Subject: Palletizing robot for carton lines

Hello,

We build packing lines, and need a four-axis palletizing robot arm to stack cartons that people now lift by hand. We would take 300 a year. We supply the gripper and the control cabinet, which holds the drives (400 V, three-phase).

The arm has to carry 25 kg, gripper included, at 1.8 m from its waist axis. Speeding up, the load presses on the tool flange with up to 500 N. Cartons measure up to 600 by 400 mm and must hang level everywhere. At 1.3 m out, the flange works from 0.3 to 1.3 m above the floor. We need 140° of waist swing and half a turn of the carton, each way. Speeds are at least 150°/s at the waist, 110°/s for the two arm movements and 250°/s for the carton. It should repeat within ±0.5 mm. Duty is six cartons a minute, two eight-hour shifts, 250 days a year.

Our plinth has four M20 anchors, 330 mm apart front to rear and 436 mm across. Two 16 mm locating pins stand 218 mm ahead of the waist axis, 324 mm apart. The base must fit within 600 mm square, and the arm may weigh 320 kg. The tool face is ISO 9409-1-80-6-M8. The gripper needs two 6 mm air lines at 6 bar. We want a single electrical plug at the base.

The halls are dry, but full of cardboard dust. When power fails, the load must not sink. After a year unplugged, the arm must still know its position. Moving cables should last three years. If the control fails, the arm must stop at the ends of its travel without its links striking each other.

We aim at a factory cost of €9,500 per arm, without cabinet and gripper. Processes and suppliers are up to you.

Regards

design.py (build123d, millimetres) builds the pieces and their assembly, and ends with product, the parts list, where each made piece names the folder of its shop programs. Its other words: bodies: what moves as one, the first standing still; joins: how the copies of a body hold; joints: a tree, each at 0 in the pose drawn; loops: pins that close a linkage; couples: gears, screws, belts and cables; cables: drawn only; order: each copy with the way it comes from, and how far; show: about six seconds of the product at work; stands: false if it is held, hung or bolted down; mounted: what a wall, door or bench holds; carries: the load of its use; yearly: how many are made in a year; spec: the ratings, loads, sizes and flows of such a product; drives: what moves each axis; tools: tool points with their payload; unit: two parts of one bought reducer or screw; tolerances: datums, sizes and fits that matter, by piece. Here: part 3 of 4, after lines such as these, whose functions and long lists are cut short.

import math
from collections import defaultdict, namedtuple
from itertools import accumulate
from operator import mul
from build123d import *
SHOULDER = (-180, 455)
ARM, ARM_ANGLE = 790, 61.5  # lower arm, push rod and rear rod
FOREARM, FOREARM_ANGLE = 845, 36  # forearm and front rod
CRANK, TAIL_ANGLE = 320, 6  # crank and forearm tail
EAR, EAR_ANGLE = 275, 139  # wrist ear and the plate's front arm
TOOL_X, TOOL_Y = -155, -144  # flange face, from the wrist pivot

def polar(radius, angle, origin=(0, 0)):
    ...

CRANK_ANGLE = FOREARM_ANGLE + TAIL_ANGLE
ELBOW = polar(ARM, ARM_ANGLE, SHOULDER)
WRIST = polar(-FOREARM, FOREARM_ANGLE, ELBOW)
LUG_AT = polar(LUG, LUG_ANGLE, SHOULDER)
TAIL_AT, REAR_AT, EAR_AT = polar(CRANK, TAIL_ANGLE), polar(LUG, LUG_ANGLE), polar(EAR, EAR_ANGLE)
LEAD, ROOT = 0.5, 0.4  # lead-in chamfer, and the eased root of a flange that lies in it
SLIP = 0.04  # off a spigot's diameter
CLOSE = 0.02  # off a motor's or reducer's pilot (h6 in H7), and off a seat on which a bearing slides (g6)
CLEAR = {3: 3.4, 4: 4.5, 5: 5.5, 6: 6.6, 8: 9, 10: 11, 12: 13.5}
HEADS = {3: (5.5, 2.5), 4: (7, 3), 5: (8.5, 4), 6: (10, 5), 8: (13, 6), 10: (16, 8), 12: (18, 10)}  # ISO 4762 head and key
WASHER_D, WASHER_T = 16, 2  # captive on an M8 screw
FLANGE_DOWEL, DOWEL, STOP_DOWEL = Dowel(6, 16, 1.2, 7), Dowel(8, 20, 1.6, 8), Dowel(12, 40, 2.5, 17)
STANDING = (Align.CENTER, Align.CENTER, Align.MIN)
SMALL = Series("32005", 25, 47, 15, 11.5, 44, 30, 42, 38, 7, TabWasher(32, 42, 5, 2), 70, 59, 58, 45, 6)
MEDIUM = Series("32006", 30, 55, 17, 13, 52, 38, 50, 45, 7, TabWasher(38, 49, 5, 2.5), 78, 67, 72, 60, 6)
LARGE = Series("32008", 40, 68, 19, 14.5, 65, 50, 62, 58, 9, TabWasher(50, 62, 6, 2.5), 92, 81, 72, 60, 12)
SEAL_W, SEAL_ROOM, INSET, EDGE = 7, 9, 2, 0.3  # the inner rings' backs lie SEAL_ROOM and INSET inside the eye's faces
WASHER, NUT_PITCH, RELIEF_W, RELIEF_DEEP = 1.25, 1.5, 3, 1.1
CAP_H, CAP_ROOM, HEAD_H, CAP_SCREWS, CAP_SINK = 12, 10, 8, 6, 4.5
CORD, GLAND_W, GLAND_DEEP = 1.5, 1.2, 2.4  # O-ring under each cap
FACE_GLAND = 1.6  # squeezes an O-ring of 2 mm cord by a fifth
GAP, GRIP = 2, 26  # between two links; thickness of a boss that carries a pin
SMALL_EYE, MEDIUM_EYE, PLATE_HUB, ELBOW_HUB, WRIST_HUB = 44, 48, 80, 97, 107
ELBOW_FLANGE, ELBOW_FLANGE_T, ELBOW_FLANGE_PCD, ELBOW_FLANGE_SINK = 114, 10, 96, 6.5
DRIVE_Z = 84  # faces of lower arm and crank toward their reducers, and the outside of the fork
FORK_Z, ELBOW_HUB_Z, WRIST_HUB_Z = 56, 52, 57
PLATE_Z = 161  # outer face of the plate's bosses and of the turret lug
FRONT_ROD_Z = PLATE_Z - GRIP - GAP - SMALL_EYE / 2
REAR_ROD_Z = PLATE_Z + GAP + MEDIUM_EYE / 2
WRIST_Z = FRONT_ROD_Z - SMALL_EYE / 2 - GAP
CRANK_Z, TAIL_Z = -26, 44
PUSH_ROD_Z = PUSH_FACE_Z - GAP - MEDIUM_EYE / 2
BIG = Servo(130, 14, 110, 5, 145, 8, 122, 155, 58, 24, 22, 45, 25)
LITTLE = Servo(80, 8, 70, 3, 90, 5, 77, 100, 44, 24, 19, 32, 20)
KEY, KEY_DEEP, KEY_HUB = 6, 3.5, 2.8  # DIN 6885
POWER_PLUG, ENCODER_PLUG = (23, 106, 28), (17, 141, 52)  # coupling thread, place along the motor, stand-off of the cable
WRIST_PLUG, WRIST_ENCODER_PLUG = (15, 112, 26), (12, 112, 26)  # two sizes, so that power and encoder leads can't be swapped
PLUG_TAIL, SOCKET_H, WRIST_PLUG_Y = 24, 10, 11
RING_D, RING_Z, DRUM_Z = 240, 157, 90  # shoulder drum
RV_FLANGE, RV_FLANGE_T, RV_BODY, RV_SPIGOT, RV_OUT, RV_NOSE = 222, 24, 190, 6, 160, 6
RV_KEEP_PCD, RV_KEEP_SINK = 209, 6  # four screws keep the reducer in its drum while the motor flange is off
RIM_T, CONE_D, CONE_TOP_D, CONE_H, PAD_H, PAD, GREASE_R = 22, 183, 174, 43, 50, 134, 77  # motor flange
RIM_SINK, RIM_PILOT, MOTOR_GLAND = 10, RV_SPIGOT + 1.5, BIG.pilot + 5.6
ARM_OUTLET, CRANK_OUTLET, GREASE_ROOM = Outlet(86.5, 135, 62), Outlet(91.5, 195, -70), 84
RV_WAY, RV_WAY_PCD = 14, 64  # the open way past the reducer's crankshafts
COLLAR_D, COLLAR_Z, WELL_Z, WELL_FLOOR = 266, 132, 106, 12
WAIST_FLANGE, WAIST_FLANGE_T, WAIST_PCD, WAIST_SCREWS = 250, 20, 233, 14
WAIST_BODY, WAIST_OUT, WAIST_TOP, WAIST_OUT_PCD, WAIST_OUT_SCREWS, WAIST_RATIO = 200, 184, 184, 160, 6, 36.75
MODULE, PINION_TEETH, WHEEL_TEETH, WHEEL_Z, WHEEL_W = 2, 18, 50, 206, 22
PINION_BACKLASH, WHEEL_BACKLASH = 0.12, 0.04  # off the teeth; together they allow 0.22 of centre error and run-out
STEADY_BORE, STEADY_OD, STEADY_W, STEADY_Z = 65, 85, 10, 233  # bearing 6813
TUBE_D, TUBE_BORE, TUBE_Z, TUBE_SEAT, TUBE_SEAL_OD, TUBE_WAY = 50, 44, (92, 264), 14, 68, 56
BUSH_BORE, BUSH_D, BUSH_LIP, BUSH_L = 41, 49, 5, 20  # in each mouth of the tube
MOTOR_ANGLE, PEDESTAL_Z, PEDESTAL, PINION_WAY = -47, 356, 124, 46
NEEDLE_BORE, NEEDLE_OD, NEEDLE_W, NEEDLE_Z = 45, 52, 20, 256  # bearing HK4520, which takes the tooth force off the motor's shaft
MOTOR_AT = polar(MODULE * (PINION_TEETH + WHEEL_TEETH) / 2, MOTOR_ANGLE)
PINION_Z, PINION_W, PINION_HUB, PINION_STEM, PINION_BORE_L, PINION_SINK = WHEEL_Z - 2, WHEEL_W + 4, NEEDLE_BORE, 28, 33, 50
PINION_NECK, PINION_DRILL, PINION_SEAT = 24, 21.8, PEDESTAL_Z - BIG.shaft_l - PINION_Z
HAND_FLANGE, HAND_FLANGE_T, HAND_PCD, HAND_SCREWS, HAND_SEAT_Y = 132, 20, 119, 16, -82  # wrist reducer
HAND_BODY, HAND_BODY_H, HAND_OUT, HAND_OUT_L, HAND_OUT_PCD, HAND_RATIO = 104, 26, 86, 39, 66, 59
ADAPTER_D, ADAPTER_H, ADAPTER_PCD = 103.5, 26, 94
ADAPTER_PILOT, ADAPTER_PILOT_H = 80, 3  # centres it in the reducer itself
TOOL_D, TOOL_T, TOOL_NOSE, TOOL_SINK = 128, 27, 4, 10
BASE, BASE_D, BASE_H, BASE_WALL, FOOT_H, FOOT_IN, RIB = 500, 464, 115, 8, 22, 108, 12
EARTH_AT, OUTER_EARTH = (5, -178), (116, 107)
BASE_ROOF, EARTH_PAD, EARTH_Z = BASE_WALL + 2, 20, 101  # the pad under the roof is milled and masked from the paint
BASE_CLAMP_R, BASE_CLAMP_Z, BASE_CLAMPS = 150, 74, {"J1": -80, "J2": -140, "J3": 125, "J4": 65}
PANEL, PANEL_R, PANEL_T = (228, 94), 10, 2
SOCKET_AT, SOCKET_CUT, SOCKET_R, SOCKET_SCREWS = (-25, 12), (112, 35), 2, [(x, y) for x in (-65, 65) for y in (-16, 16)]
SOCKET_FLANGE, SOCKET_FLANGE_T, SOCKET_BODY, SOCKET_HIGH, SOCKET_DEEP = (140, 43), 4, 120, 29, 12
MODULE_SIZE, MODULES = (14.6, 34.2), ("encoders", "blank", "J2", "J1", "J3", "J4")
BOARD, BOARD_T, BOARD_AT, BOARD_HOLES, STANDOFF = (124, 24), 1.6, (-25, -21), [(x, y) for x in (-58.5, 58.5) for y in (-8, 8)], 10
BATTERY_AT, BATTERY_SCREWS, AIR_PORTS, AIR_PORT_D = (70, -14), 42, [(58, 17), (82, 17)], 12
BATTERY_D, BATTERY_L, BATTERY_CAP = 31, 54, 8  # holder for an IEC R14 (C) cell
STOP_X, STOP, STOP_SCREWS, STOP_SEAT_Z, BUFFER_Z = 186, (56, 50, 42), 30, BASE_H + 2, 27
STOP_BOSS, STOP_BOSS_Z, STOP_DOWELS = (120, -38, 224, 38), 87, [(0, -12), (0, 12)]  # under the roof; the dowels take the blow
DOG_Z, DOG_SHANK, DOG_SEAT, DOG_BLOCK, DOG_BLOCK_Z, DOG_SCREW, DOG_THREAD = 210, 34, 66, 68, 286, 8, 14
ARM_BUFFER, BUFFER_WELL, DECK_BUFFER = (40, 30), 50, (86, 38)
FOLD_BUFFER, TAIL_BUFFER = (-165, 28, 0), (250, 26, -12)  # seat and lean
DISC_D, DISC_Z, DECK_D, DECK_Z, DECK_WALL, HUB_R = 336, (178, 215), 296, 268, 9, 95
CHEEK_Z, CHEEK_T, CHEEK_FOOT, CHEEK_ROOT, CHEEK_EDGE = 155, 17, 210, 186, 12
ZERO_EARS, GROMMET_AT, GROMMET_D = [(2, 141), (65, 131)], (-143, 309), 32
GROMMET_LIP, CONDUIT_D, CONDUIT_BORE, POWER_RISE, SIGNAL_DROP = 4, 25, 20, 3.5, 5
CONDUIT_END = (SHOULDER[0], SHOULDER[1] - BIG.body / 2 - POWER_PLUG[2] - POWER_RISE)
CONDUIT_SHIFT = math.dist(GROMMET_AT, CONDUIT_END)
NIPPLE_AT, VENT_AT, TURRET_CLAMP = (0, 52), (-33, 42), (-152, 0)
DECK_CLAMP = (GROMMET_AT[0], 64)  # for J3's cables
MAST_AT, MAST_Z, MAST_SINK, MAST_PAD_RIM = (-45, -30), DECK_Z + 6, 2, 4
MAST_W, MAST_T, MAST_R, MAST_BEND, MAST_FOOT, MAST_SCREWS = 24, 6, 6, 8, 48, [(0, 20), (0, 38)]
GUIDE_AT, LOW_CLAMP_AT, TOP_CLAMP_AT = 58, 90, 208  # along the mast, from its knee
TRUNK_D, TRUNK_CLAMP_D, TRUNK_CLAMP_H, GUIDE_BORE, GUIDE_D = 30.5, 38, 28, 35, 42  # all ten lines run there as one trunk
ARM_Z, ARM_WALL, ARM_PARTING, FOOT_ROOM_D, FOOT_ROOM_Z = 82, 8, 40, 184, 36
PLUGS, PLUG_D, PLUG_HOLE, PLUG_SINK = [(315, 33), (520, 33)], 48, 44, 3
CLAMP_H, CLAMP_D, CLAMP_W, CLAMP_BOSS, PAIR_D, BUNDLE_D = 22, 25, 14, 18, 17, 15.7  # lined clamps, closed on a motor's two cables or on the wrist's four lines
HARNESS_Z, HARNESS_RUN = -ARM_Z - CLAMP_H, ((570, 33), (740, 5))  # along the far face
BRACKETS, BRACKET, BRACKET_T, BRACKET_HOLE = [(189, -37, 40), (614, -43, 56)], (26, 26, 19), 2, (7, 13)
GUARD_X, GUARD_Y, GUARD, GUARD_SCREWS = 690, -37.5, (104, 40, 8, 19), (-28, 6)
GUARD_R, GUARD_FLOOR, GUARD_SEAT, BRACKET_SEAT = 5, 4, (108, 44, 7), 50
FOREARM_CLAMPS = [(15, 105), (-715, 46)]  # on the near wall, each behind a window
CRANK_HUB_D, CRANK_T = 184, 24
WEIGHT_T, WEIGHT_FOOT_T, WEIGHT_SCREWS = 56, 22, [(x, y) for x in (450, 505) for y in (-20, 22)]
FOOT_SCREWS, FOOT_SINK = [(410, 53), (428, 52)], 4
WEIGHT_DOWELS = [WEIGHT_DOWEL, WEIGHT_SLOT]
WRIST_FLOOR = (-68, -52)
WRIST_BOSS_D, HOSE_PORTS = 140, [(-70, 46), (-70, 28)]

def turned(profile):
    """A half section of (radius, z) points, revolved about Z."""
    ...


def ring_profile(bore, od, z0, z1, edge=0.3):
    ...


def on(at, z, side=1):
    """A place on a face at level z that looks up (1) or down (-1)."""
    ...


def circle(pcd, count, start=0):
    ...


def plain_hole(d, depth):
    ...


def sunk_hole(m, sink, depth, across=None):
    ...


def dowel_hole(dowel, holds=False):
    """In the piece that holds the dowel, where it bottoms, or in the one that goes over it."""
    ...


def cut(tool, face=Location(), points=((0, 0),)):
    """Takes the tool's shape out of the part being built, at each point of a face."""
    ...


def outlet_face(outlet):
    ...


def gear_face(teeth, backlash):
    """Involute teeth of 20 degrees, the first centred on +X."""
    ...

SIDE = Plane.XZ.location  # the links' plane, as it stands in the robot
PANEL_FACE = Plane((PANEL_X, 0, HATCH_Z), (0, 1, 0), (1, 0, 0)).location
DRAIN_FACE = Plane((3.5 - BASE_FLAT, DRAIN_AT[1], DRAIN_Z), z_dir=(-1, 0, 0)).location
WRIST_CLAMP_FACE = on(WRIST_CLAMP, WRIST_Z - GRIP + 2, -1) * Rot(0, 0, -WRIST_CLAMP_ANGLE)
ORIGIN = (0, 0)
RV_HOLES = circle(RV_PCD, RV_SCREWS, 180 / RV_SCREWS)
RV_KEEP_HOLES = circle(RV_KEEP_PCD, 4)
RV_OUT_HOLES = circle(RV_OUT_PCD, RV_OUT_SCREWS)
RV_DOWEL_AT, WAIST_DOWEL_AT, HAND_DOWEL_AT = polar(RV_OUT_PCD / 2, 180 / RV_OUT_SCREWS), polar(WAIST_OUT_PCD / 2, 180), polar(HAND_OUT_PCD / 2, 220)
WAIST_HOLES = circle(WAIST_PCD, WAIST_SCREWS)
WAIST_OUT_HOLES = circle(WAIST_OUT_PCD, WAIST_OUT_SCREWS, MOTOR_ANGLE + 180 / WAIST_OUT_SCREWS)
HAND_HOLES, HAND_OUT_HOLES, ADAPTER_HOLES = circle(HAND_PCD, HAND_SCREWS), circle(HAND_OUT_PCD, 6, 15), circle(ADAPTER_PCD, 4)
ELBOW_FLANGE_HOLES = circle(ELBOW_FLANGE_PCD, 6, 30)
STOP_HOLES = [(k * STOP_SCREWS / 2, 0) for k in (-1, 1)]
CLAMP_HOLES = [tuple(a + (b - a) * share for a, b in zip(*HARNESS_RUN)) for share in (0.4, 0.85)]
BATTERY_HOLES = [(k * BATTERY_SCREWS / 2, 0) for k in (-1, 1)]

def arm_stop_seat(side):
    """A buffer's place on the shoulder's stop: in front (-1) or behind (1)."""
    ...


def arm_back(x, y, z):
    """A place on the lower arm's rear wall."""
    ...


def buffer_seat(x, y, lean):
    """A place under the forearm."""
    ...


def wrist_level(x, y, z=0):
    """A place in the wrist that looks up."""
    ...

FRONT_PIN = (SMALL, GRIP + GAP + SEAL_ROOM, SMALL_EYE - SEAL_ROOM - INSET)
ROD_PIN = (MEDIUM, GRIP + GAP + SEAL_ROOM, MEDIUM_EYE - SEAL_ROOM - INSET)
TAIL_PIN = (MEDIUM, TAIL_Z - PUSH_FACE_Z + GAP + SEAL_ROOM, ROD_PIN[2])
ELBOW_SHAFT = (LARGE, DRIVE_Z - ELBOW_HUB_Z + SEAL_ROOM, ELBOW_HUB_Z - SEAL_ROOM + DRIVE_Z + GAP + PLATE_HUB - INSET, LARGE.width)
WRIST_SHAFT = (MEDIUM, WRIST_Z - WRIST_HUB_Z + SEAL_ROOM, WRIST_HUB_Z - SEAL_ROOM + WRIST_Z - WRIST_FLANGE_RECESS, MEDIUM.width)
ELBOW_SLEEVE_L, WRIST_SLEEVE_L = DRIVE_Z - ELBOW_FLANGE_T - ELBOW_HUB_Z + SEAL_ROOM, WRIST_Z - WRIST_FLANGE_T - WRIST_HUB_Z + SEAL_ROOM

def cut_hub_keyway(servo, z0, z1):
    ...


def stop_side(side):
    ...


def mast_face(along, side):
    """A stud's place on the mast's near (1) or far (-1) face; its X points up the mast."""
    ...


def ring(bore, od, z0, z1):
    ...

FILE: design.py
def hexagon(flats, z0, z1):
    with BuildPart() as bar:
        with BuildSketch(Plane.XY.offset(z0)):
            RegularPolygon(flats / 2, 6, major_radius=False)
        extrude(amount=z1 - z0)
    return bar.part


def make_screw(m, length):
    """ISO 4762"""
    head, key, tip = *HEADS[m], min(0.12 * m, 0.6)
    with BuildPart() as screw:
        add(turned([(0, -length), (m / 2 - tip, -length), (m / 2, tip - length), (m / 2, 0), (head / 2, 0), (head / 2, 0.9 * m), (head / 2 - 0.1 * m, m), (0, m)]))
        cut(hexagon(key, 0.45 * m, m))
    return screw.part


def make_flange_screw():
    """The captive washer is one piece with the screw"""
    with BuildPart() as screw:
        add([make_screw(8, 55).moved(Pos(0, 0, WASHER_T)), ring(0, WASHER_D, 0, WASHER_T)])
    return screw.part


def make_dowel(dowel):
    """ISO 8734, m6; the chamfered end goes in first."""
    r = dowel.d / 2
    with BuildPart() as pin:
        with Locations((0, 0, dowel.lead)):
            Cylinder(r, dowel.length - dowel.lead, align=STANDING)
        fillet(pin.edges().sort_by(Axis.Z)[-1], 0.08 * dowel.d)
        Cone(r - dowel.lead * math.tan(math.radians(15)), r, dowel.lead, align=STANDING)
    return pin.part


# Corner radius, roller diameter and count, angles of raceway and rollers, height of the cones' apex, and from there to a roller's middle
Rollers = namedtuple("Rollers", "corner d count angle lean apex middle")
ROLLERS = {SMALL: Rollers(0.6, 5.2, 19, 15.996, 13.995, -65.17, 74.429), MEDIUM: Rollers(1, 5.9, 19, 15.996, 14.064, -76.837, 87.448),
           LARGE: Rollers(1, 6.6, 22, 13.856, 12.358, -114.304, 126.157)}


def make_bearing_cup(series):
    rollers = ROLLERS[series]
    slope = math.tan(math.radians(rollers.angle))
    with BuildPart() as cup:
        Cylinder(series.od / 2, series.cup, align=STANDING)
        fillet(cup.edges().filter_by(GeomType.CIRCLE).sort_by(Axis.Z)[0], rollers.corner)
        Cone(0.04 - rollers.apex * slope, 0.04 + (series.cup - rollers.apex) * slope, series.cup, align=STANDING, mode=Mode.SUBTRACT)
    return cup.part


def make_bearing_cone(series):
    """Inner ring, rollers and cage."""
    rollers, width, r = ROLLERS[series], series.width, series.bore / 2
    taper = math.radians(rollers.angle - rollers.lean)
    slope, long, low, high = math.tan(math.radians(rollers.lean) - taper), 0.68 * width, 0.13 * width, 0.81 * width
    r_low, r_high = [(z - rollers.apex) * slope + 0.05 for z in (low, high)]
    cage, sheet, rib = (series.bore + series.od) / 4 + 0.2 * rollers.d, 0.12 * rollers.d, 0.35 * rollers.d
    flare = 0.41 * width * math.tan(math.radians(rollers.lean))
    with BuildPart() as cone:
        with Locations((0, 0, (low + high) / 2)):
            Cone(cage - flare, cage + flare, 0.82 * width)
            Cone(cage - flare - sheet, cage + flare - sheet, 0.82 * width, mode=Mode.SUBTRACT)
        with PolarLocations(0, rollers.count):
            with Locations(Pos(0, 0, rollers.apex) * Rot(0, rollers.lean, 0) * Pos(0, 0, rollers.middle)):
                Cone((rollers.middle - long / 2) * math.tan(taper), (rollers.middle + long / 2) * math.tan(taper), long)
        add(turned([(r, 0), (r_low + sheet, 0), (r_low + sheet, low), (r_low, low), (r_high, high), (r_high + rib, high), (r_high + rib, width), (r, width)]))
        fillet(cone.edges().filter_by(GeomType.CIRCLE).group_by(Axis.Z)[-1].sort_by(SortBy.RADIUS)[0], rollers.corner)
    return cone.part


def make_lip_seal(d, od):
    r, big = d / 2, od / 2
    return turned([(r + 1.4, 0), (big - 0.4, 0), (big, 0.6), (big, SEAL_W - 0.6), (big - 0.4, SEAL_W), (big - 1.6, SEAL_W), (big - 1.6, 2), (r + 2.4, 2), (r + 2.6, SEAL_W - 0.5),
                   (r + 1.4, SEAL_W - 0.5), (r, 5), (r + 1.4, 2)])


def make_lock_nut(series):
    with BuildPart() as nut:
        add(turned(ring_profile(series.bore, series.nut_od, 0, series.nut, 0.6)))
        with PolarLocations(series.nut_od / 2, 4):
            Box(4, series.washer.tab, 3 * series.nut, mode=Mode.SUBTRACT)
    return nut.part


def make_tab_washer(series):
    """The inner tab lies in the pin's keyway; one of the thirteen outer ones is bent into the nut's slot."""
    size, r = series.washer, series.bore / 2
    with BuildPart() as washer:
        with BuildSketch():
            with PolarLocations(0, 13, 180):
                Rectangle(size.od / 2, size.tab - 0.4, align=(Align.MIN, Align.CENTER))
            Circle(size.od / 2, mode=Mode.INTERSECT)
            with Locations((0.2 - series.nut_od / 2, 0)):
                Rectangle(size.tab, size.tab, align=(Align.MAX, Align.CENTER), mode=Mode.SUBTRACT)
            Circle(size.ring / 2)
            Circle(r + 0.05, mode=Mode.SUBTRACT)
            with Locations((r, 0)):
                Rectangle(2 * size.reach, size.tab)
        extrude(amount=WASHER)
        with Locations((0.2 - series.nut_od / 2, 0, 0)):
            Box(WASHER, size.tab - 0.4, 4, align=(Align.MIN, Align.CENTER, Align.MIN))
    return washer.part


def make_o_ring(bore, cord):
    with BuildPart() as o_ring:
        Torus((bore + cord) / 2, cord / 2)
    return o_ring.part


def cut_face_groove(bore, face):
    cut(ring(bore - 0.6, bore + 4.8, -FACE_GLAND, 0), face)


def servo_rooms(servo):
    """Diameter of the case's inside, and the heights at which the stator and the brake end."""
    return servo.body - 14, round(0.68 * servo.length), servo.length - 8


def servo_plugs(servo):
    return {"Power plug": POWER_PLUG, "Encoder plug": ENCODER_PLUG} if servo is BIG else {"Wrist plug": WRIST_PLUG, "Wrist encoder plug": WRIST_ENCODER_PLUG}


def socket_places(servo):
    heights = [along for _, along, _ in servo_plugs(servo).values()]
    if servo is BIG:
        return [Pos(0, -servo.body / 2, along) * Rot(90, 0, 0) for along in heights]
    return [Pos(servo.cap / 2, side * WRIST_PLUG_Y, along) * Rot(0, 90, 90) for side, along in zip((1, -1), heights)]


def socket_threads(servo):
    return [thread for thread, _, _ in servo_plugs(servo).values()]


def make_servo_case(servo):
    room, _, back = servo_rooms(servo)
    top, r, cover = servo.length + servo.cap_h, servo.body / 2, round(0.82 * servo.length)
    with BuildPart() as case:
        with BuildSketch():
            RectangleRounded(servo.square, servo.square, servo.square / 7)
        extrude(amount=3 * servo.flange)
        with BuildSketch(Plane.XY.offset(servo.flange)):
            with PolarLocations(servo.pcd / 2 + 10, 4, 45):
                SlotCenterToCenter(20, 2.2 * servo.screw)
        extrude(amount=2 * servo.flange, mode=Mode.SUBTRACT)
        with BuildSketch():
            RegularPolygon(servo.body / 2, 8, major_radius=False, rotation=22.5)
            with PolarLocations(servo.body / 2, 4):
                with Locations((0, -0.15 * servo.body), (0, 0.15 * servo.body)):
                    Rectangle(5, 4, mode=Mode.SUBTRACT)
        extrude(amount=cover)
        add(turned([(0, cover), (r - 1, cover), (r, cover + 1), (r, servo.length - 4), (r - 2, servo.length - 2), (0, servo.length - 2)]))  # round end cover
        with PolarLocations(servo.body / 2, 4):  # cooling grooves
            with Locations(*[(0, k * 0.05 * servo.body, 0.44 * servo.length) for k in (-1, 1)]):
                Box(5, 4, 0.3 * servo.length, mode=Mode.SUBTRACT)
        add(turned([(0, -servo.pilot_h), ((servo.pilot - CLOSE) / 2, -servo.pilot_h), ((servo.pilot - CLOSE) / 2, servo.length), (servo.cap / 2, servo.length),
                    (servo.cap / 2 - 1, top - 3), (servo.cap / 2 - 4, top), (0, top)]))
        for level, pcd, head in ((servo.length, servo.pilot - 12, 7), (top, servo.cap - 16, 4.5)):  # screws of cover and encoder cap
            cut(ring(head, head + 1.5, -2, 0), on(ORIGIN, level), circle(pcd, 4, 45))
            cut(hexagon(0.5 * head, -2, 0), on(ORIGIN, level), circle(pcd, 4, 45))
        if servo is LITTLE:
            with Locations((servo.cap / 4, 0, servo.length + 10)):
                Box(servo.cap / 2, servo.cap - 4, 20)
        add([ring(0, d, -2, SOCKET_H).moved(at) for at, d in zip(socket_places(servo), socket_threads(servo))])
        cut(turned([(0, -servo.pilot_h), (servo.shaft / 2 + 1.55, -servo.pilot_h), (servo.shaft / 2 + 1.55, servo.flange), (room / 2, servo.flange), (room / 2, back), (6.05, back),
                    (6.05, servo.length), (servo.cap / 2 - 4, servo.length), (servo.cap / 2 - 4, top - 4), (0, top - 4)]))
        cut(plain_hole(CLEAR[servo.screw], servo.flange), on(ORIGIN, servo.flange), circle(servo.pcd, 4, 45))
    return case.part


def make_servo_stator(servo):
    room, end, _ = servo_rooms(servo)
    r, bore, start = room / 2, 0.28 * room + 0.5, servo.flange + 2
    return turned([(bore + 3, start), (r - 5, start), (r - 5, start + 9), (r, start + 9), (r, end - 9), (r - 5, end - 9), (r - 5, end), (bore + 3, end), (bore + 3, end - 9),
                   (bore, end - 9), (bore, start + 9), (bore + 3, start + 9)])


def make_servo_brake(servo):
    room, start, end = servo_rooms(servo)
    return ring(12.5, room - 10, start + 4, end)


def make_servo_encoder(servo):
    return ring(12.5, servo.cap - 10, servo.length, servo.length + servo.cap_h - 8)


def key_place(servo):
    return Pos(servo.shaft / 2 - KEY_DEEP, 0, servo.key_l / 2 + 4 - servo.shaft_l) * Rot(0, 90, 0)


def make_key(servo):
    with BuildPart() as key:
        with BuildSketch():
            SlotOverall(servo.key_l, KEY)
        extrude(amount=KEY)
    return key.part


def make_servo_rotor(servo):
    room, end, _ = servo_rooms(servo)
    r, start, top = servo.shaft / 2, servo.flange + 0.1, servo.length + servo.cap_h - 9
    with BuildPart() as rotor:
        add(turned([(0, -servo.shaft_l), (r - 1.2, -servo.shaft_l), (r, 1.2 - servo.shaft_l), (r, -servo.pilot_h), (r + 1.5, -servo.pilot_h), (r + 1.5, start), (r + 5, start),
                    (r + 5, start + 11), (0.28 * room, start + 11), (0.28 * room, end - 9), (6, end - 9), (6, top), (0, top)]))
        cut(make_key(servo), key_place(servo))
        cut(plain_hole(6, 18), on(ORIGIN, -servo.shaft_l, -1))
    return rotor.part


def make_angled_plug(thread, _, stand_off):
    with BuildPart() as plug:
        add(turned([(0, 1), (thread / 2 + 3, 1), (thread / 2 + 3, 14), (thread / 2 + 1, 15), (thread / 2 + 1, stand_off + thread / 2 - 1), (thread / 2 - 2, stand_off + thread / 2 + 1), (0, stand_off + thread / 2 + 1)]))
        add(ring(0, thread - 2, 0, PLUG_TAIL).moved(Pos(0, 0, stand_off) * Rot(90, 0, 0)))
        cut(ring(0, thread, 0, SOCKET_H))
    return plug.part


# Shoulder reducer: z = 0 is the flange's outer face, and the output looks down
RV_LENGTH = RING_Z - DRIVE_Z + RV_NOSE
RV_SCREW_SEAT = RV_SPIGOT - 13


def make_shoulder_reducer_case():
    body, out, end = (RV_BODY - CLOSE) / 2, RV_OUT / 2 + 0.05, DRUM_Z - RING_Z + 2
    with BuildPart() as case:
        add(turned([(out, end), (body - 1, end), (body, end + 1), (body, -RV_FLANGE_T), (RV_FLANGE / 2, -RV_FLANGE_T), (RV_FLANGE / 2, 0), (body, 0), (body, RV_SPIGOT), (out, RV_SPIGOT),
                    (out, -14), (out + 6, -14), (out + 6, -44), (out, -44)]))
        cut(plain_hole(CLEAR[8], RV_FLANGE_T), points=RV_HOLES)
        cut(sunk_hole(5, RV_KEEP_SINK, RV_FLANGE_T), points=RV_KEEP_HOLES)
        cut_face_groove(RV_BODY + 1, Location())
    return case.part


def make_shoulder_reducer_output():
    out = RV_OUT / 2 - 0.02
    with BuildPart() as output:
        add(turned([(13, -RV_LENGTH), (out - LEAD, -RV_LENGTH), (out, LEAD - RV_LENGTH), (out, -43.95), (out + 6, -43.95), (out + 6, -14.05), (out, -14.05), (out, RV_SPIGOT),
                    (22, RV_SPIGOT), (22, -8), (13, -8)]))
        cut(sunk_hole(12, 13, RV_LENGTH + RV_SPIGOT), on(ORIGIN, RV_SPIGOT), RV_OUT_HOLES)
        cut(dowel_hole(DOWEL, holds=True), on(RV_DOWEL_AT, -RV_LENGTH, -1))
        cut(plain_hole(RV_WAY, RV_LENGTH + RV_SPIGOT), on(ORIGIN, RV_SPIGOT), circle(RV_WAY_PCD, 3))
        cut_face_groove(145, on(ORIGIN, -RV_LENGTH, -1))
    return output.part


def make_input_gear(servo, stem, hub):
    """The reducer's input gear, from the motor's face; its teeth aren't drawn."""
    seat, top = -servo.shaft_l, -servo.pilot_h - 3
    with BuildPart() as gear:
        add(turned([(CLEAR[6] / 2, seat - stem), (12, seat - stem), (12, seat - stem + 14), (9, seat - stem + 16), (9, seat - 7), (hub / 2, seat - 5), (hub / 2, top), (servo.shaft / 2, top),
                    (servo.shaft / 2, seat), (CLEAR[6] / 2, seat)]))
        cut_hub_keyway(servo, seat + 2, top)
    return gear.part


WAIST_LOW, WAIST_SEAT = WELL_Z + 6, COLLAR_Z + WAIST_FLANGE_T


def make_waist_reducer_case():
    out, top = WAIST_OUT / 2 + 0.05, DISC_Z[0] - 2
    with BuildPart() as case:
        add(turned([(out, WAIST_LOW), (WAIST_BODY / 2 - 1, WAIST_LOW), (WAIST_BODY / 2 - 0.02, WAIST_LOW + 1), (WAIST_BODY / 2 - 0.02, COLLAR_Z), (WAIST_FLANGE / 2, COLLAR_Z), (WAIST_FLANGE / 2, WAIST_SEAT),
                    (106, WAIST_SEAT), (106, top), (out, top), (out, 164), (out + 6, 164), (out + 6, 136), (out, 136)]))
        cut(plain_hole(CLEAR[10], WAIST_FLANGE_T), on(ORIGIN, WAIST_SEAT), WAIST_HOLES)
        cut_face_groove(208, on(ORIGIN, COLLAR_Z, -1))
    return case.part


def make_waist_reducer_output():
    out = WAIST_OUT / 2 - 0.02
    with BuildPart() as output:
        add(turned([(28, WAIST_LOW), (out, WAIST_LOW), (out, 136.05), (out + 6, 136.05), (out + 6, 163.95), (out, 163.95), (out, WAIST_TOP - LEAD), (out - LEAD, WAIST_TOP),
                    (35.05, WAIST_TOP), (35.05, 165.95), (28, 165.95)]))
        cut(plain_hole(12, 24), on(ORIGIN, WAIST_TOP), WAIST_OUT_HOLES)
        cut(dowel_hole(DOWEL, holds=True), on(WAIST_DOWEL_AT, WAIST_TOP))
        cut_face_groove(135, on(ORIGIN, WAIST_TOP))
    return output.part


def make_centre_gear():
    top = WHEEL_Z + WHEEL_W
    with BuildPart() as gear:
        extrude(gear_face(WHEEL_TEETH, WHEEL_BACKLASH).moved(Pos(0, 0, WHEEL_Z)), amount=WHEEL_W, dir=(0, 0, 1))
        add(turned([(0, 166), (35, 166), (35, STEADY_Z), (STEADY_BORE / 2, STEADY_Z), (STEADY_BORE / 2, STEADY_Z + STEADY_W), (0, STEADY_Z + STEADY_W)]))
        cut(ring(0, TUBE_D + 5, 0, 2 * top))
    return gear.part


def make_steady_bearing(outer):
    middle = (STEADY_BORE + STEADY_OD) / 4
    edge, gap, way = (STEADY_OD / 2, 0.03, 1) if outer else (STEADY_BORE / 2, 0, -1)
    return turned([(edge, 0), (edge, STEADY_W), (middle + 2 * way, STEADY_W), (middle + gap, 7), (middle + 2.5 + gap, 5), (middle + gap, 3), (middle + 2 * way, 0)])


def make_needle_bearing():
    return turned(ring_profile(NEEDLE_BORE + SLIP, NEEDLE_OD + 0.06, 0, NEEDLE_W, 0.8))


# Wrist reducer: z = 0 is the flange's seat, and the output looks down
def make_wrist_reducer_case():
    out, body, end, lip = HAND_OUT / 2 + 0.05, HAND_BODY / 2 - 0.02, TOOL_NOSE + 2 - HAND_OUT_L, HAND_BODY_H - ADAPTER_PILOT_H
    with BuildPart() as case:
        add(turned([(out, end), (body, end), (body, -HAND_FLANGE_T), (HAND_FLANGE / 2, -HAND_FLANGE_T), (HAND_FLANGE / 2, 0), (body, 0), (body, HAND_BODY_H),
                    (ADAPTER_PILOT / 2, HAND_BODY_H), (ADAPTER_PILOT / 2, lip), (out, lip), (out, 4), (out + 4, 4), (out + 4, -16), (out, -16)]))
        cut(plain_hole(CLEAR[5], HAND_FLANGE_T), points=HAND_HOLES)
        cut(plain_hole(4, 11), on(ORIGIN, HAND_BODY_H), ADAPTER_HOLES)
    return case.part


def make_wrist_reducer_output():
    out, top = HAND_OUT / 2 - 0.02, HAND_BODY_H - 4
    with BuildPart() as output:
        add(turned([(0, -HAND_OUT_L), (out - LEAD, -HAND_OUT_L), (out, LEAD - HAND_OUT_L), (out, -15.95), (out + 4, -15.95), (out + 4, 3.95), (out, 3.95), (out, top),
                    (18, top), (18, 11), (13, 11), (13, -16), (0, -16)]))
        cut(plain_hole(6, 15), on(ORIGIN, -HAND_OUT_L, -1), HAND_OUT_HOLES)
        cut(dowel_hole(FLANGE_DOWEL, holds=True), on(ORIGIN, -HAND_OUT_L, -1), [HAND_DOWEL_AT])
    return output.part


def make_grease_nipple():
    """DIN 71412 A, M6"""
    with BuildPart() as nipple:
        add(turned([(1.25, -5.5), (2.4, -5.5), (3, -4.9), (3, 3), (2.45, 4.4), (2.45, 5.8), (3.25, 6.8), (3.25, 7.9), (1.6, 10.5), (1, 10.5), (1, 10), (0, 10), (0, 3), (1.25, 3)]))
        with BuildSketch():
            RegularPolygon(3.5, 6, major_radius=False, rotation=30)
            Circle(2, mode=Mode.SUBTRACT)
        extrude(amount=3)
        with Locations((0, 0, 9.6)):
            Sphere(0.9)
    return nipple.part


def make_grease_plug():
    with BuildPart() as plug:
        add(ring(0, 10, -8, 0))
        cut(hexagon(5, -4, 0))
    return plug.part


def make_buffer(d, height):
    return turned([(0, -10), (4, -10), (4, 0), (d / 2, 0), (d / 2, height - 5), (d / 2 - 4, height), (0, height)])


def make_grommet():
    r, bore = GROMMET_D / 2, CONDUIT_D / 2 - 0.25
    return turned([(bore, -CHEEK_T - 2), (r + 1.5, -CHEEK_T - 2), (r + 1.5, -CHEEK_T), (r, -CHEEK_T), (r, 0), (r + 3, 0), (r + 2, GROMMET_LIP), (bore, GROMMET_LIP)])


def make_tube_bush():
    r, bore = TUBE_BORE / 2 + 0.04, BUSH_BORE / 2
    with BuildPart() as bush:
        with BuildSketch(Plane.XZ) as section:
            Polygon((bore + LEAD, -BUSH_L), (r - LEAD, -BUSH_L), (r, 2 - BUSH_L), (r, 0), (BUSH_D / 2, 0), (BUSH_D / 2, BUSH_LIP), (bore, BUSH_LIP), (bore, 4 - BUSH_L), align=None)
            fillet(section.vertices().group_by(Axis.Y)[-1].sort_by(Axis.X)[0], 3.5)
        revolve(axis=Axis.Z)
    return bush.part


def make_harness_clamp(grip, od=CLAMP_D, height=CLAMP_H):
    """Shell and squeezed rubber liner are one piece here"""
    with BuildPart() as clamp:
        add([ring(0, 6, -8, 0), hexagon(10, 0, height - od / 2 + 2), ring(grip, od, -CLAMP_W / 2, CLAMP_W / 2).moved(Pos(0, 0, height) * Rot(0, 90, 0))])
    return clamp.part


def make_cable_guide():
    """A smooth eye with rounded mouths, in which the trunk turns and slides."""
    with BuildPart() as guide:
        add(make_harness_clamp(GUIDE_BORE, GUIDE_D, TRUNK_CLAMP_H))
        fillet([e for e in guide.edges().filter_by(GeomType.CIRCLE) if abs(e.radius - GUIDE_BORE / 2) < 0.01], 3)
    return guide.part


TERMINAL_T, TERMINAL_TUBE, TERMINAL_END, EARTH_WASHER_T = 1.7, 4.8, 15.75, 0.6


def make_ring_terminal():
    with BuildPart() as terminal:
        add(ring(5.3, 8.5, 0, TERMINAL_T))
        with Locations((6.5, 0, 0)):
            Box(7, 4, TERMINAL_T, align=STANDING)
        add(turned([(0, -7), (TERMINAL_TUBE / 2 - 0.05, -7), (TERMINAL_TUBE / 2 - 0.05, 0), (1.55, 0), (1.55, -5), (0, -5)]).moved(Pos(TERMINAL_END, 0, TERMINAL_TUBE / 2) * Rot(0, 90, 0)))
    return terminal.part


def make_earth_washer():
    """DIN 6797 A, pressed flat"""
    with BuildPart() as washer:
        add(ring(5.3, 10, 0, EARTH_WASHER_T))
        with PolarLocations(5, 8):
            Box(2.4, 1.6, 2, mode=Mode.SUBTRACT)
    return washer.part


def make_earth_nut():
    """ISO 7040 M5"""
    with BuildPart() as nut:
        add([make_hex_spacer(8, 5, 4.7), turned([(2.5, 4.7), (3.75, 4.7), (3.75, 5.6), (3.2, 6.2), (2.5, 6.2)])])
    return nut.part


def make_air_fitting():
    with BuildPart() as fitting:
        add([ring(0, 8, -7, 1), hexagon(12, 0.5, 8), ring(0, 11, 7, 18)])
        cut(turned([(0, -7), (2, -7), (2, 4), (3.1, 4), (3.1, 18), (0, 18)]))
    return fitting.part


def make_bulkhead():
    with BuildPart() as fitting:
        add([ring(0, AIR_PORT_D, -22, 1), hexagon(16, 0, 4), ring(0, 11, 3, 7)])
        cut(ring(0, 6.2, -22, 7))
    return fitting.part


def make_hex_spacer(flats, thread, length):
    with BuildPart() as spacer:
        Cylinder(0.59 * flats, length, align=STANDING)
        chamfer(spacer.edges().filter_by(GeomType.CIRCLE), min(0.08 * flats, LEAD))
        with BuildSketch():
            RegularPolygon(flats / 2, 6, major_radius=False, rotation=30)
        extrude(amount=length, mode=Mode.INTERSECT)
        cut(ring(0, thread, 0, length))
    return spacer.part


def conduit_sections(count):
    """Places along the conduit's two bends of 60 degrees, which carry it sideways by their radius."""
    turn = Pos(CONDUIT_SHIFT, 0) * Rot(0, 60 / count, 0) * Pos(-CONDUIT_SHIFT, 0)
    back = Pos(-CONDUIT_SHIFT, 0) * Rot(0, -60 / count, 0) * Pos(CONDUIT_SHIFT, 0)
    return list(accumulate([Pos(0, 0, GROMMET_LIP), *[turn] * count, *[back] * count], mul))


def make_conduit():
    sections = conduit_sections(8)
    with BuildPart() as conduit:
        add(ring(CONDUIT_BORE, CONDUIT_D, -CHEEK_T, GROMMET_LIP))
        for start, side in ((sections[0], 1), (sections[8], -1)):
            with BuildSketch(Plane(start)):
                Circle(CONDUIT_BORE / 2 + 1.2)
                Circle(CONDUIT_BORE / 2, mode=Mode.SUBTRACT)
            revolve(axis=Axis((start * Pos(side * CONDUIT_SHIFT, 0)).position, (0, side, 0)), revolution_arc=60)
        add([ring(CONDUIT_BORE + 1, CONDUIT_D, -4.5, -0.5).moved(at) for at in sections[1:]])
    return conduit.part


def module_x(name):
    return (MODULES.index(name) - (len(MODULES) - 1) / 2) * MODULE_SIZE[0]


def make_main_socket():
    """Housing, lever, frame and modules with their pins are one piece here"""
    (length, width), (pitch, across), floor, lever = SOCKET_FLANGE, MODULE_SIZE, SOCKET_HIGH - 12, SOCKET_HIGH - 6
    with BuildPart() as socket:
        with BuildSketch():
            RectangleRounded(length, width, 4)
        extrude(amount=SOCKET_FLANGE_T)
        with BuildSketch():
            RectangleRounded(SOCKET_BODY, width, 5)
        extrude(amount=SOCKET_HIGH)
        cut(plain_hole(CLEAR[4], SOCKET_FLANGE_T), on(ORIGIN, SOCKET_FLANGE_T), SOCKET_SCREWS)
        with Locations((0, 0, floor)):
            Box(SOCKET_BODY - 6, width - 6, SOCKET_HIGH, align=STANDING, mode=Mode.SUBTRACT)
        with Locations((0, 0, -SOCKET_DEEP)):
            Box(SOCKET_CUT[0] - 4, across, SOCKET_DEEP, align=STANDING)
            Box(len(MODULES) * pitch, across, SOCKET_DEEP + SOCKET_HIGH, align=STANDING)
        for name in (name for name in MODULES if name != "blank"):
            with BuildSketch(Plane((module_x(name), 0, floor))):
                Rectangle(pitch - 2, across - 2)
                for d, grid in [(1, (2.4, 5, 5, 5))] if name == "encoders" else [(4, (0, 11, 1, 3)), (1.6, (7, 11, 2, 2))]:
                    with GridLocations(*grid):
                        Circle(d / 2, mode=Mode.SUBTRACT)
            extrude(amount=SOCKET_HIGH, mode=Mode.SUBTRACT)
        # The lever straddles the housing, and its jaws draw the plug's two studs down
        with BuildSketch(Plane.XZ.offset(width / 2), Plane.XZ.offset(-width / 2 - 2)):
            Polygon((7, 8), (7, SOCKET_HIGH + 5), (-12, SOCKET_HIGH + 5), (-length / 2 - 8, lever + 4), (-length / 2 - 8, lever - 4), (-7, 8), align=None)
            with Locations((5, SOCKET_HIGH)):
                SlotOverall(15, 5, mode=Mode.SUBTRACT)
        extrude(amount=2, dir=(0, -1, 0))
        with Locations((-length / 2 - 4.5, 0, lever)):
            Cylinder(3, width, rotation=(90, 0, 0))
    return socket.part


def make_battery():
    """A holder behind the connector plate; its slotted cap opens from outside."""
    with BuildPart() as holder:
        with BuildSketch():
            Ellipse(BATTERY_SCREWS / 2 + 4, BATTERY_D / 2 + 1.5)
        extrude(amount=-6)
        add(turned([(0, -BATTERY_L), (BATTERY_D / 2, -BATTERY_L), (BATTERY_D / 2, PANEL_T), (BATTERY_D / 2 - 1, PANEL_T + 0.5), (BATTERY_D / 2, PANEL_T + 1),
                    (BATTERY_D / 2, BATTERY_CAP - 1), (BATTERY_D / 2 - 1, BATTERY_CAP), (0, BATTERY_CAP)]))
        with Locations((0, 0, BATTERY_CAP)):
            Box(18, 2.5, 5, mode=Mode.SUBTRACT)
        cut(plain_hole(3, 6), points=BATTERY_HOLES)
    return holder.part


# ================================================================ assembly, in the order of work
def link(pivot, angle=0, z=0):
    return SIDE * Pos(*pivot, z) * Rot(0, 0, angle)


FRAME = {
    "base": Location(), "turret": Location(),
    "lower arm": link(SHOULDER, ARM_ANGLE), "crank": link(SHOULDER, CRANK_ANGLE), "forearm": link(ELBOW, FOREARM_ANGLE),
    "plate": link(ELBOW), "wrist": link(WRIST),
    "push rod": link(polar(CRANK, CRANK_ANGLE, SHOULDER), ARM_ANGLE, PUSH_ROD_Z),
    "rear rod": link(LUG_AT, ARM_ANGLE, REAR_ROD_Z),
    "front rod": link(polar(EAR, EAR_ANGLE, WRIST), FOREARM_ANGLE, FRONT_ROD_Z),
}
WAIST_MOTOR = Pos(*MOTOR_AT, PEDESTAL_Z)
MAST = Pos(*MAST_AT, MAST_Z)
GUIDE, TOP_CLAMP, LOW_CLAMP = MAST * mast_face(GUIDE_AT, -1), MAST * mast_face(TOP_CLAMP_AT, -1), MAST * mast_face(LOW_CLAMP_AT, 1)
RINGS = {side: SIDE * Pos(*SHOULDER, side * RING_Z) * Rot(0, 90 - 90 * side, 0) for side in (1, -1)}
HAND = FRAME["wrist"] * wrist_level(TOOL_X, HAND_SEAT_Y)
HAND_MOTOR = HAND * Pos(0, 0, HAND_BODY_H + ADAPTER_H)
BOARD_PLACE = PANEL_FACE * on(BOARD_AT, -STANDOFF, -1)
SOCKET_PLACE = PANEL_FACE * Pos(*SOCKET_AT, PANEL_T)
EARTH_PLACE = on(EARTH_AT, EARTH_Z, -1)
UP, NEAR, FAR = (0, 0, 1), (0, -1, 0), (0, 1, 0)
SIZE_NAME = {SMALL: "Small", MEDIUM: "Medium", LARGE: "Large"}

places, bodies, joins = defaultdict(list), defaultdict(list), []


def xyz(vector):
    return [round(v, 4) for v in vector]


def axis_of(place):
    return xyz(place.z_axis.direction)


def lift(z):
    return Pos(0, 0, z)


def copy(piece, body, place):
    """Enters one copy of a piece, and gives its name."""
    places[piece].append(place)
    bodies[body].append(f"{piece}-{len(places[piece])}")
    return bodies[body][-1]


def step(copies, way, travel):
    return {"put": list(copies), "from": list(way), "travel": travel}


def put(piece, body, place, travel, way=1):
    """A step that brings one copy in along its own Z."""
    return step([copy(piece, body, place)], [way * v for v in axis_of(place)], travel)


def pressed(fitting, host):
    joins.append([fitting["put"][0], host, "press"])
    return fitting


def screws(m, length, body, face, points):
    return step([copy(f"Screw M{m}x{length}", body, face * Pos(*point)) for point in points], axis_of(face), length + 15)


def dowels(dowel, body, face, points, host=None):
    """Pressed into a reducer's output, or else tapped into one blind hole and shut in by the other."""
    fittings = [put(f"Dowel {dowel.d}", body, face * Pos(*point, dowel.proud - dowel.length), dowel.length) for point in points]
    return [pressed(fitting, host) if host else fitting for fitting in fittings]


def bench(name, steps, **way):
    """Steps done aside, then put in as one."""
    return [{"group": name, "steps": steps}, {"put": ["@" + name], **way}]


def face_ring(bore, body, face, travel=20):
    """An O-ring in the gland under a face, laid in from that face's side."""
    return put(f"O-ring {bore}", body, face * lift(-FACE_GLAND / 2), travel)


def seal(series, body, face, host):
    return pressed(put(f"Lip seal {series.seal}", body, face * lift(1), 20, -1), host)

def pin(piece, series, body, face, travel):
    """A pin through the face under its head, with its screws."""
    head = face * on(ORIGIN, CAP_SINK - HEAD_H, -1)
    return [put(piece, body, face, travel, -1), screws(4, 16, body, head, circle(series.head_pcd, series.head_screws))]


def bearings(series, name, outer, inner, shaft, face, width, tight=(True, True)):
    """Two bearings back to back, with a spacer between their cups; face is the eye's seal side, looking in. Where a cone slides on, the nut clamps both on an inner spacer."""
    def bearing(place, is_tight):
        fitting = step([copy(f"Bearing {series.name} cone", inner, place), copy(f"Bearing {series.name} cup", outer, place)], axis_of(face), width + 15)
        joins.append([fitting["put"][1], bodies[outer][0], "press"])
        return pressed(fitting, shaft) if is_tight else fitting

    first, second = SEAL_ROOM + series.width, width - INSET - series.width
    spacers = [(f"{name} spacer", outer)] + [(f"{name} inner spacer", inner)] * (not all(tight))
    return [bearing(face * on(ORIGIN, first, -1), tight[0]), *[put(*spacer, face * lift(first), width) for spacer in spacers], bearing(face * lift(second), tight[1])]


def nut(series, body, place):
    return [put(f"Tab washer {series.bore}", body, place, 25), put(f"Lock nut {series.bore}", body, place * lift(WASHER), 25)]


def cap(piece, series, body, face, height=CAP_H, screw=16):
    return [put(f"O-ring {series.od}", body, face * lift(-GLAND_DEEP / 2), 25), put(piece, body, face, 25),
            screws(4, screw, body, face * lift(height - CAP_SINK), circle(series.cap_pcd, CAP_SCREWS))]


def rod_steps(piece, series, width, eyes, **way):
    """Steps that bring a rod to its place, and steps that close its eyes on their pins. Seals and cups are pressed in on the bench, each eye on an anvil,
    which shuts the inner cones in; a sleeve through the outer cup presses each onto its pin."""
    rod, size = piece.lower(), SIZE_NAME[series]
    host, cup, cone = copy(piece, rod, FRAME[rod]), f"Bearing {series.name} cup", f"Bearing {series.name} cone"
    built, closed = [{"put": [host]}], []
    for x, side, carrier, shaft, pin_face, (_, *lengths) in eyes:
        face = FRAME[rod] * on((x, 0), -side * width / 2, side)
        inner, outer = face * on(ORIGIN, SEAL_ROOM + series.width, -1), face * lift(width - INSET - series.width)
        first = step([copy(cone, carrier, inner), copy(cup, rod, inner)], axis_of(face), width + 15)
        joins.append([first["put"][1], host, "press"])
        built += [seal(series, rod, face, host), pressed(first, shaft), put(f"{size} spacer", rod, face * lift(SEAL_ROOM + series.width), width), pressed(put(cup, rod, outer, width), host)]
        closed += [pressed(put(cone, carrier, outer, width), shaft), *nut(series, carrier, pin_face * lift(sum(lengths))), *cap(f"{size} cap", series, rod, face * lift(width))]
    return bench(rod, built, **way), closed


def motor(joint, servo, body, face, gear, gear_place, screw, turn=0):
    """A servo gets its key, gear and end screw on the bench, and is then screwed on and plugged in."""
    name, rotor, shaft = "Servo" if servo is BIG else "Wrist servo", joint + " rotor", face * Rot(0, 0, turn)
    unit = [copy(f"{name} {part}", body, face) for part in ("case", "stator", "brake", "encoder")] + [copy(f"{name} rotor", rotor, shaft)]
    steps = [{"put": unit}, put(f"Key {servo.key_l}", rotor, shaft * key_place(servo), 10), put(gear, rotor, shaft * gear_place, 50, -1),
             screws(6, screw[0], rotor, shaft * on(ORIGIN, -servo.shaft_l - screw[1], -1), [ORIGIN])]
    return [*bench(joint + " motor", steps, **{"from": axis_of(face), "travel": 170}), screws(servo.screw, 30 if servo is BIG else 20, body, face * lift(servo.flange), circle(servo.pcd, 4, 45)),
            *[put(plug, body, face * at, 15) for plug, at in zip(servo_plugs(servo), socket_places(servo))]]


def waist_steps():
    block = Pos(STOP_X, 0, STOP_SEAT_Z)
    steps = [{"put": [copy("Base", "base", Location())]}, pressed(put("Tube seal", "base", lift(WELL_Z - SEAL_W - 1), 50), "Base-1"),
             *dowels(STOP_DOWEL, "base", block, STOP_DOWELS), put("Stop block", "base", block, 40), screws(10, 55, "base", block * lift(STOP[2] - 14), STOP_HOLES),
             *[put("Buffer", "base", block * stop_side(side), 15) for side in (1, -1)], put("Grease plug", "base", DRAIN_FACE, 20),
             screws(5, 25, "base", lift(BASE_H), [EARTH_AT]), put("Earth terminal", "base", EARTH_PLACE, 20), put("Earth washer", "base", EARTH_PLACE * lift(TERMINAL_T), 20),
             put("Earth nut", "base", EARTH_PLACE * lift(TERMINAL_T + EARTH_WASHER_T), 20),
             *[put("Bundle clamp" if joint == "J4" else "Harness clamp", "base", Rot(0, 0, angle) * on((BASE_CLAMP_R, 0), BASE_CLAMP_Z, -1), 15) for joint, angle in BASE_CLAMPS.items()]]
    wheel = Rot(0, 0, MOTOR_ANGLE + 180 / WHEEL_TEETH)
    unit = [copy("Waist reducer case", "base", Location()), copy("Waist reducer output", "turret", Location()), copy("Centre gear", "centre gear", wheel)]
    steps += bench("waist reducer", [{"put": unit}, face_ring(208, "base", on(ORIGIN, COLLAR_Z, -1)), face_ring(135, "turret", lift(WAIST_TOP)),
                                     *dowels(DOWEL, "turret", lift(WAIST_TOP), [WAIST_DOWEL_AT], unit[1])], **{"from": UP, "travel": 80})
    steps += [screws(10, 40, "base", lift(WAIST_SEAT), WAIST_HOLES),
              step([copy("Steady bearing inner", "centre gear", lift(STEADY_Z)), copy("Steady bearing outer", "turret", lift(STEADY_Z))], UP, 30)]
    dog = Pos(-STOP_X, 0, DOG_Z)
    mast = [*bench("mast", [{"put": [copy("Cable mast", "turret", MAST)]}, put("Trunk clamp", "turret", LOW_CLAMP, 15)], **{"from": UP, "travel": 340}),
            screws(6, 16, "turret", MAST * lift(MAST_T), MAST_SCREWS), put("Cable guide", "turret", GUIDE, 15)]
    steps += bench("turret", [{"put": [copy("Turret", "turret", Location())]}, pressed(put("Cable tube", "turret", lift(TUBE_Z[0]), 100, -1), "Turret-1"),
                              pressed(put("Needle bearing", "turret", Pos(*MOTOR_AT, NEEDLE_Z), 110), "Turret-1"), put("Bundle clamp", "turret", Pos(*TURRET_CLAMP, DOG_BLOCK_Z), 15),
                              put("Harness clamp", "turret", Pos(*DECK_CLAMP, GROMMET_AT[1] - CLAMP_H) * Rot(0, 0, 90), 15),
                              pressed({"put": [copy("Tube bush", "turret", lift(DECK_Z))], "path": [[0, 0, 2 * BUSH_L], [-TUBE_D, 0, 0], [0, 0, 300]]}, "Cable tube-1"),
                              pressed(put("Tube bush", "turret", on(ORIGIN, TUBE_Z[0], -1), BUSH_L + 5), "Cable tube-1"),
                              put("Stop dog", "turret", dog, 85, -1), screws(DOG_SCREW, 20, "turret", lift(DOG_BLOCK_Z - 2), [(-STOP_X, 0)])], **{"from": UP, "travel": 180})
    return steps + [{**screws(12, 90, "turret", lift(WAIST_TOP + 70), WAIST_OUT_HOLES), "travel": 200}, put("Grease nipple", "turret", Pos(*NIPPLE_AT, DECK_Z), 20),
                    put("Grease plug", "turret", Pos(*VENT_AT, DECK_Z), 20), put("Arm buffer", "turret", Pos(*DECK_BUFFER, DECK_Z), 20),
                    *[put("Arm buffer", "turret", SIDE * arm_stop_seat(side), 20) for side in (1, -1)], *mast]


LUG_PIN_FACE = link(LUG_AT, 0, PLATE_Z - GRIP)
CRANK_PIN_FACE = FRAME["crank"] * on((CRANK, 0), CRANK_Z, -1)
TAIL_PIN_FACE = FRAME["forearm"] * on(TAIL_AT, TAIL_Z, -1)
REAR_PIN_FACE = FRAME["plate"] * on(REAR_AT, PLATE_Z - GRIP)
FRONT_PIN_FACE = FRAME["plate"] * on(EAR_AT, PLATE_Z, -1)
EAR_PIN_FACE = FRAME["wrist"] * on(EAR_AT, WRIST_Z - GRIP)


def conduit_place(side):
    (x, z), (to_x, to_z) = GROMMET_AT, CONDUIT_END
    return Plane((x, -side * CHEEK_Z, z), (to_x - x, 0, to_z - z), (0, -side, 0)).location


def shoulder_drive(joint, side, body, link_steps, screw):
    """The reducer is screwed into its drum first. The link goes onto its nose and dowel, and is held until the motor's brake takes it."""
    at, output = RINGS[side], FRAME[body] * on(ORIGIN, side * RING_Z, side)
    unit = [copy("Shoulder reducer case", "turret", at), copy("Shoulder reducer output", body, output)]
    steps = bench(body + " reducer", [{"put": unit}, face_ring(RV_BODY + 1, "turret", at), face_ring(145, body, at * on(ORIGIN, -RV_LENGTH, -1)),
                                      *dowels(DOWEL, body, output * on(RV_DOWEL_AT, -RV_LENGTH, -1), [ORIGIN], unit[1])], **{"from": axis_of(at), "travel": 110})
    grommet = put("Grommet", "turret", SIDE * on(GROMMET_AT, side * CHEEK_Z, side), 30)
    joins.append([grommet["put"][0], "Turret-1", "snap"])
    return [*steps, screws(5, 30, "turret", at * lift(-RV_KEEP_SINK), RV_KEEP_HOLES), *bench(body, link_steps, path=[[0, side * (RV_NOSE + DOWEL.proud + 1), 0], [0, 0, 300]]),
            screws(12, screw, body, output * lift(RV_SCREW_SEAT), RV_OUT_HOLES), put("Motor flange", "turret", at, 30),
            step([copy("Flange screw", "turret", at * Pos(*hole, RIM_T - RIM_SINK)) for hole in RV_HOLES], axis_of(at), 70), face_ring(BIG.pilot, "turret", at * lift(PAD_H)),
            put("Grease plug", "turret", at * Pos(0, GREASE_R, CONE_H), 20), put("Grease nipple", "turret", at * Pos(0, -GREASE_R, CONE_H), 20),
            grommet, pressed(put("Conduit", "turret", conduit_place(side), 30), grommet["put"][0]), *motor(joint, BIG, "turret", at * lift(PAD_H), "Input gear", Location(), (80, 66))]


def shoulder_steps():
    steps, arm, crank = pin("Rod pin", MEDIUM, "turret", LUG_PIN_FACE, 95), FRAME["lower arm"], FRAME["crank"]
    steps += motor("J1", BIG, "turret", WAIST_MOTOR, "Waist pinion", lift(PINION_Z - PEDESTAL_Z), (70, PINION_SEAT - PINION_SINK), MOTOR_ANGLE + 180)
    fittings = [{"put": [copy("Lower arm", "lower arm", arm)]}, *[pressed(put("Arm plug", "lower arm", arm * on(at, ARM_Z - PLUG_SINK), 20), "Lower arm-1") for at in PLUGS]]
    for x, y, z in BRACKETS:
        seat = arm * arm_back(x, y, z)
        fittings += [put("Hose bracket", "lower arm", seat, 20), screws(5, 12, "lower arm", seat * lift(BRACKET_T), [ORIGIN])]
    (x0, y0), (x1, y1) = HARNESS_RUN
    fittings += [put("Bundle clamp", "lower arm", arm * Plane((*at, -ARM_Z), (x1 - x0, y1 - y0, 0), (0, 0, -1)).location, 15) for at in CLAMP_HOLES]
    fittings += [put("Bundle clamp", "lower arm", arm * on(ORIGIN, FOOT_ROOM_Z, -1), 60)]
    fittings += [put("Grease plug", "lower arm", arm * outlet_face(ARM_OUTLET), 20)]
    seat = arm * arm_back(GUARD_X, GUARD_Y, 0)
    fittings += [put("Arm guard", "lower arm", seat, 20), screws(5, 12, "lower arm", seat * lift(GUARD_FLOOR), [(x, 0) for x in GUARD_SCREWS])]
    weighted = [{"put": [copy("Crank", "crank", crank)]}, put("Grease plug", "crank", crank * outlet_face(CRANK_OUTLET), 20),
                *pin("Crank pin", MEDIUM, "crank", CRANK_PIN_FACE, 95), *dowels(DOWEL, "crank", crank * lift(CRANK_Z), WEIGHT_DOWELS),
                put("Counterweight", "crank", crank * lift(CRANK_Z), 40), screws(5, 30, "crank", crank * lift(CRANK_Z + WEIGHT_FOOT_T - FOOT_SINK), FOOT_SCREWS),
                screws(12, 30, "crank", crank * on(ORIGIN, CRANK_Z - CRANK_T + 13, -1), [(x, -y) for x, y in WEIGHT_SCREWS])]
    # The screws go 28 mm into the aluminium arm, and 18 mm into the iron crank
    near, far = shoulder_drive("J2", 1, "lower arm", fittings, 100), shoulder_drive("J3", -1, "crank", weighted, 90)
    # The mast's top clamp follows the waist motor and the crank, which pass its place on their way in
    clamp = {"put": [copy("Trunk clamp", "turret", TOP_CLAMP)], "path": [[0, 8.5, 0], [0, 0, 300]]}
    return steps + far + [clamp] + near


def hub(series, name, carrier, x, z, width, tight):
    face = FRAME["forearm"] * on((x, 0), z, -1)
    return [seal(series, "forearm", face, "Forearm-1"), *bearings(series, name, "forearm", carrier, f"{name} shaft-1", face, width, tight),
            *cap(f"{name} seal carrier", series, "forearm", face * lift(width), HEAD_H, 12), seal(series, "forearm", face * on(ORIGIN, width + HEAD_H, -1), f"{name} seal carrier-1")]


def elbow_steps():
    shaft, plate = FRAME["lower arm"] * on((ARM, 0), -DRIVE_Z), FRAME["plate"] * lift(DRIVE_Z + GAP)
    steps = bench("forearm", [{"put": [copy("Forearm", "forearm", FRAME["forearm"])]}, *hub(LARGE, "Elbow", "lower arm", 0, ELBOW_HUB_Z, ELBOW_HUB, (False, True)),
                              *[put("Bundle clamp", "forearm", FRAME["forearm"] * on(at, CLAMP_H, -1), 75) for at in FOREARM_CLAMPS],
                              *[put("Arm buffer", "forearm", FRAME["forearm"] * buffer_seat(*seat), 35) for seat in (FOLD_BUFFER, TAIL_BUFFER)],
                              *hub(MEDIUM, "Wrist", "wrist", -FOREARM, WRIST_HUB_Z, WRIST_HUB, (True, False)), *pin("Tail pin", MEDIUM, "forearm", TAIL_PIN_FACE, 170)], **{"from": UP, "travel": 320})
    # Each sleeve goes in before its shaft: it hangs the hub in the fork, and backs the second cone against the press's anvil
    sleeve = FRAME["lower arm"] * on((ARM, 0), ELBOW_HUB_Z - SEAL_ROOM)
    steps += [put("Elbow sleeve", "lower arm", sleeve, 60), screws(6, 16, "lower arm", sleeve * lift(ELBOW_SLEEVE_L + ELBOW_FLANGE_T - ELBOW_FLANGE_SINK), ELBOW_FLANGE_HOLES),
              *pin("Elbow shaft", LARGE, "lower arm", shaft, 280)]
    steps += bench("plate", [{"put": [copy("Triangle plate", "plate", FRAME["plate"])]}, seal(LARGE, "plate", plate, "Triangle plate-1"),
                             *pin("Rod pin", MEDIUM, "plate", REAR_PIN_FACE, 95)], **{"from": NEAR, "travel": 110})
    steps += [*bearings(LARGE, "Plate", "plate", "lower arm", "Elbow shaft-1", plate, PLATE_HUB, (False, False)), *nut(LARGE, "lower arm", shaft * lift(sum(ELBOW_SHAFT[1:3]))),
              *cap("Large cap", LARGE, "plate", plate * lift(PLATE_HUB))]
    push_eyes = [(0, -1, "crank", "Crank pin-1", CRANK_PIN_FACE, ROD_PIN), (ARM, -1, "forearm", "Tail pin-1", TAIL_PIN_FACE, TAIL_PIN)]
    rear_eyes = [(0, 1, "turret", "Rod pin-1", LUG_PIN_FACE, ROD_PIN), (ARM, 1, "plate", "Rod pin-2", REAR_PIN_FACE, ROD_PIN)]
    for piece, eyes, way in (("Push rod", push_eyes, FAR), ("Rear rod", rear_eyes, NEAR)):
        placed, closed = rod_steps(piece, MEDIUM, MEDIUM_EYE, eyes, **{"from": way, "travel": 80})
        steps += placed + closed
    return steps


def wrist_steps():
    wrist, shaft = FRAME["wrist"], FRAME["wrist"] * on(ORIGIN, WRIST_Z, -1)
    flange = HAND * lift(TOOL_Y - HAND_SEAT_Y)
    built = [{"put": [copy("Wrist housing", "wrist", wrist)]}, step([copy("Wrist reducer case", "wrist", HAND), copy("Wrist reducer output", "flange", HAND)], (0, 0, -1), 50),
             screws(5, 30, "wrist", HAND * on(ORIGIN, -HAND_FLANGE_T, -1), HAND_HOLES), put("Wrist adapter", "wrist", HAND * lift(HAND_BODY_H), 280),
             screws(4, 16, "wrist", HAND * lift(HAND_BODY_H + 8), ADAPTER_HOLES), *motor("J4", LITTLE, "wrist", HAND_MOTOR, "Wrist input gear", Location(), (40, 26)),
             *dowels(FLANGE_DOWEL, "flange", HAND * on(ORIGIN, -HAND_OUT_L, -1), [HAND_DOWEL_AT], "Wrist reducer output-1"),
             put("Tool flange", "flange", flange, 20, -1), screws(6, 25, "flange", flange * on(ORIGIN, TOOL_SINK, -1), HAND_OUT_HOLES),
             *[put("Air fitting", "wrist", wrist * wrist_level(x, WRIST_FLOOR[1], z), 15) for x, z in HOSE_PORTS], put("Bundle clamp", "wrist", wrist * WRIST_CLAMP_FACE, 15)]
    steps = bench("wrist", built, **{"from": (0, 0, -1), "travel": 260})
    steps += [put("Wrist sleeve", "wrist", wrist * on(ORIGIN, SEAL_ROOM - WRIST_HUB_Z, -1), 60), *pin("Wrist shaft", MEDIUM, "wrist", shaft, 200), *nut(MEDIUM, "wrist", shaft * lift(sum(WRIST_SHAFT[1:3]))),
              *cap("Medium cap", MEDIUM, "wrist", wrist * on(ORIGIN, -WRIST_Z, -1), screw=30)]
    eyes = [(0, 1, "wrist", "Front pin-1", EAR_PIN_FACE, FRONT_PIN), (FOREARM, -1, "plate", "Front pin-2", FRONT_PIN_FACE, FRONT_PIN)]
    placed, closed = rod_steps("Front rod", SMALL, SMALL_EYE, eyes, **{"from": UP, "travel": 120})
    return steps + placed + pin("Front pin", SMALL, "wrist", EAR_PIN_FACE, 90) + pin("Front pin", SMALL, "plate", FRONT_PIN_FACE, 90) + closed
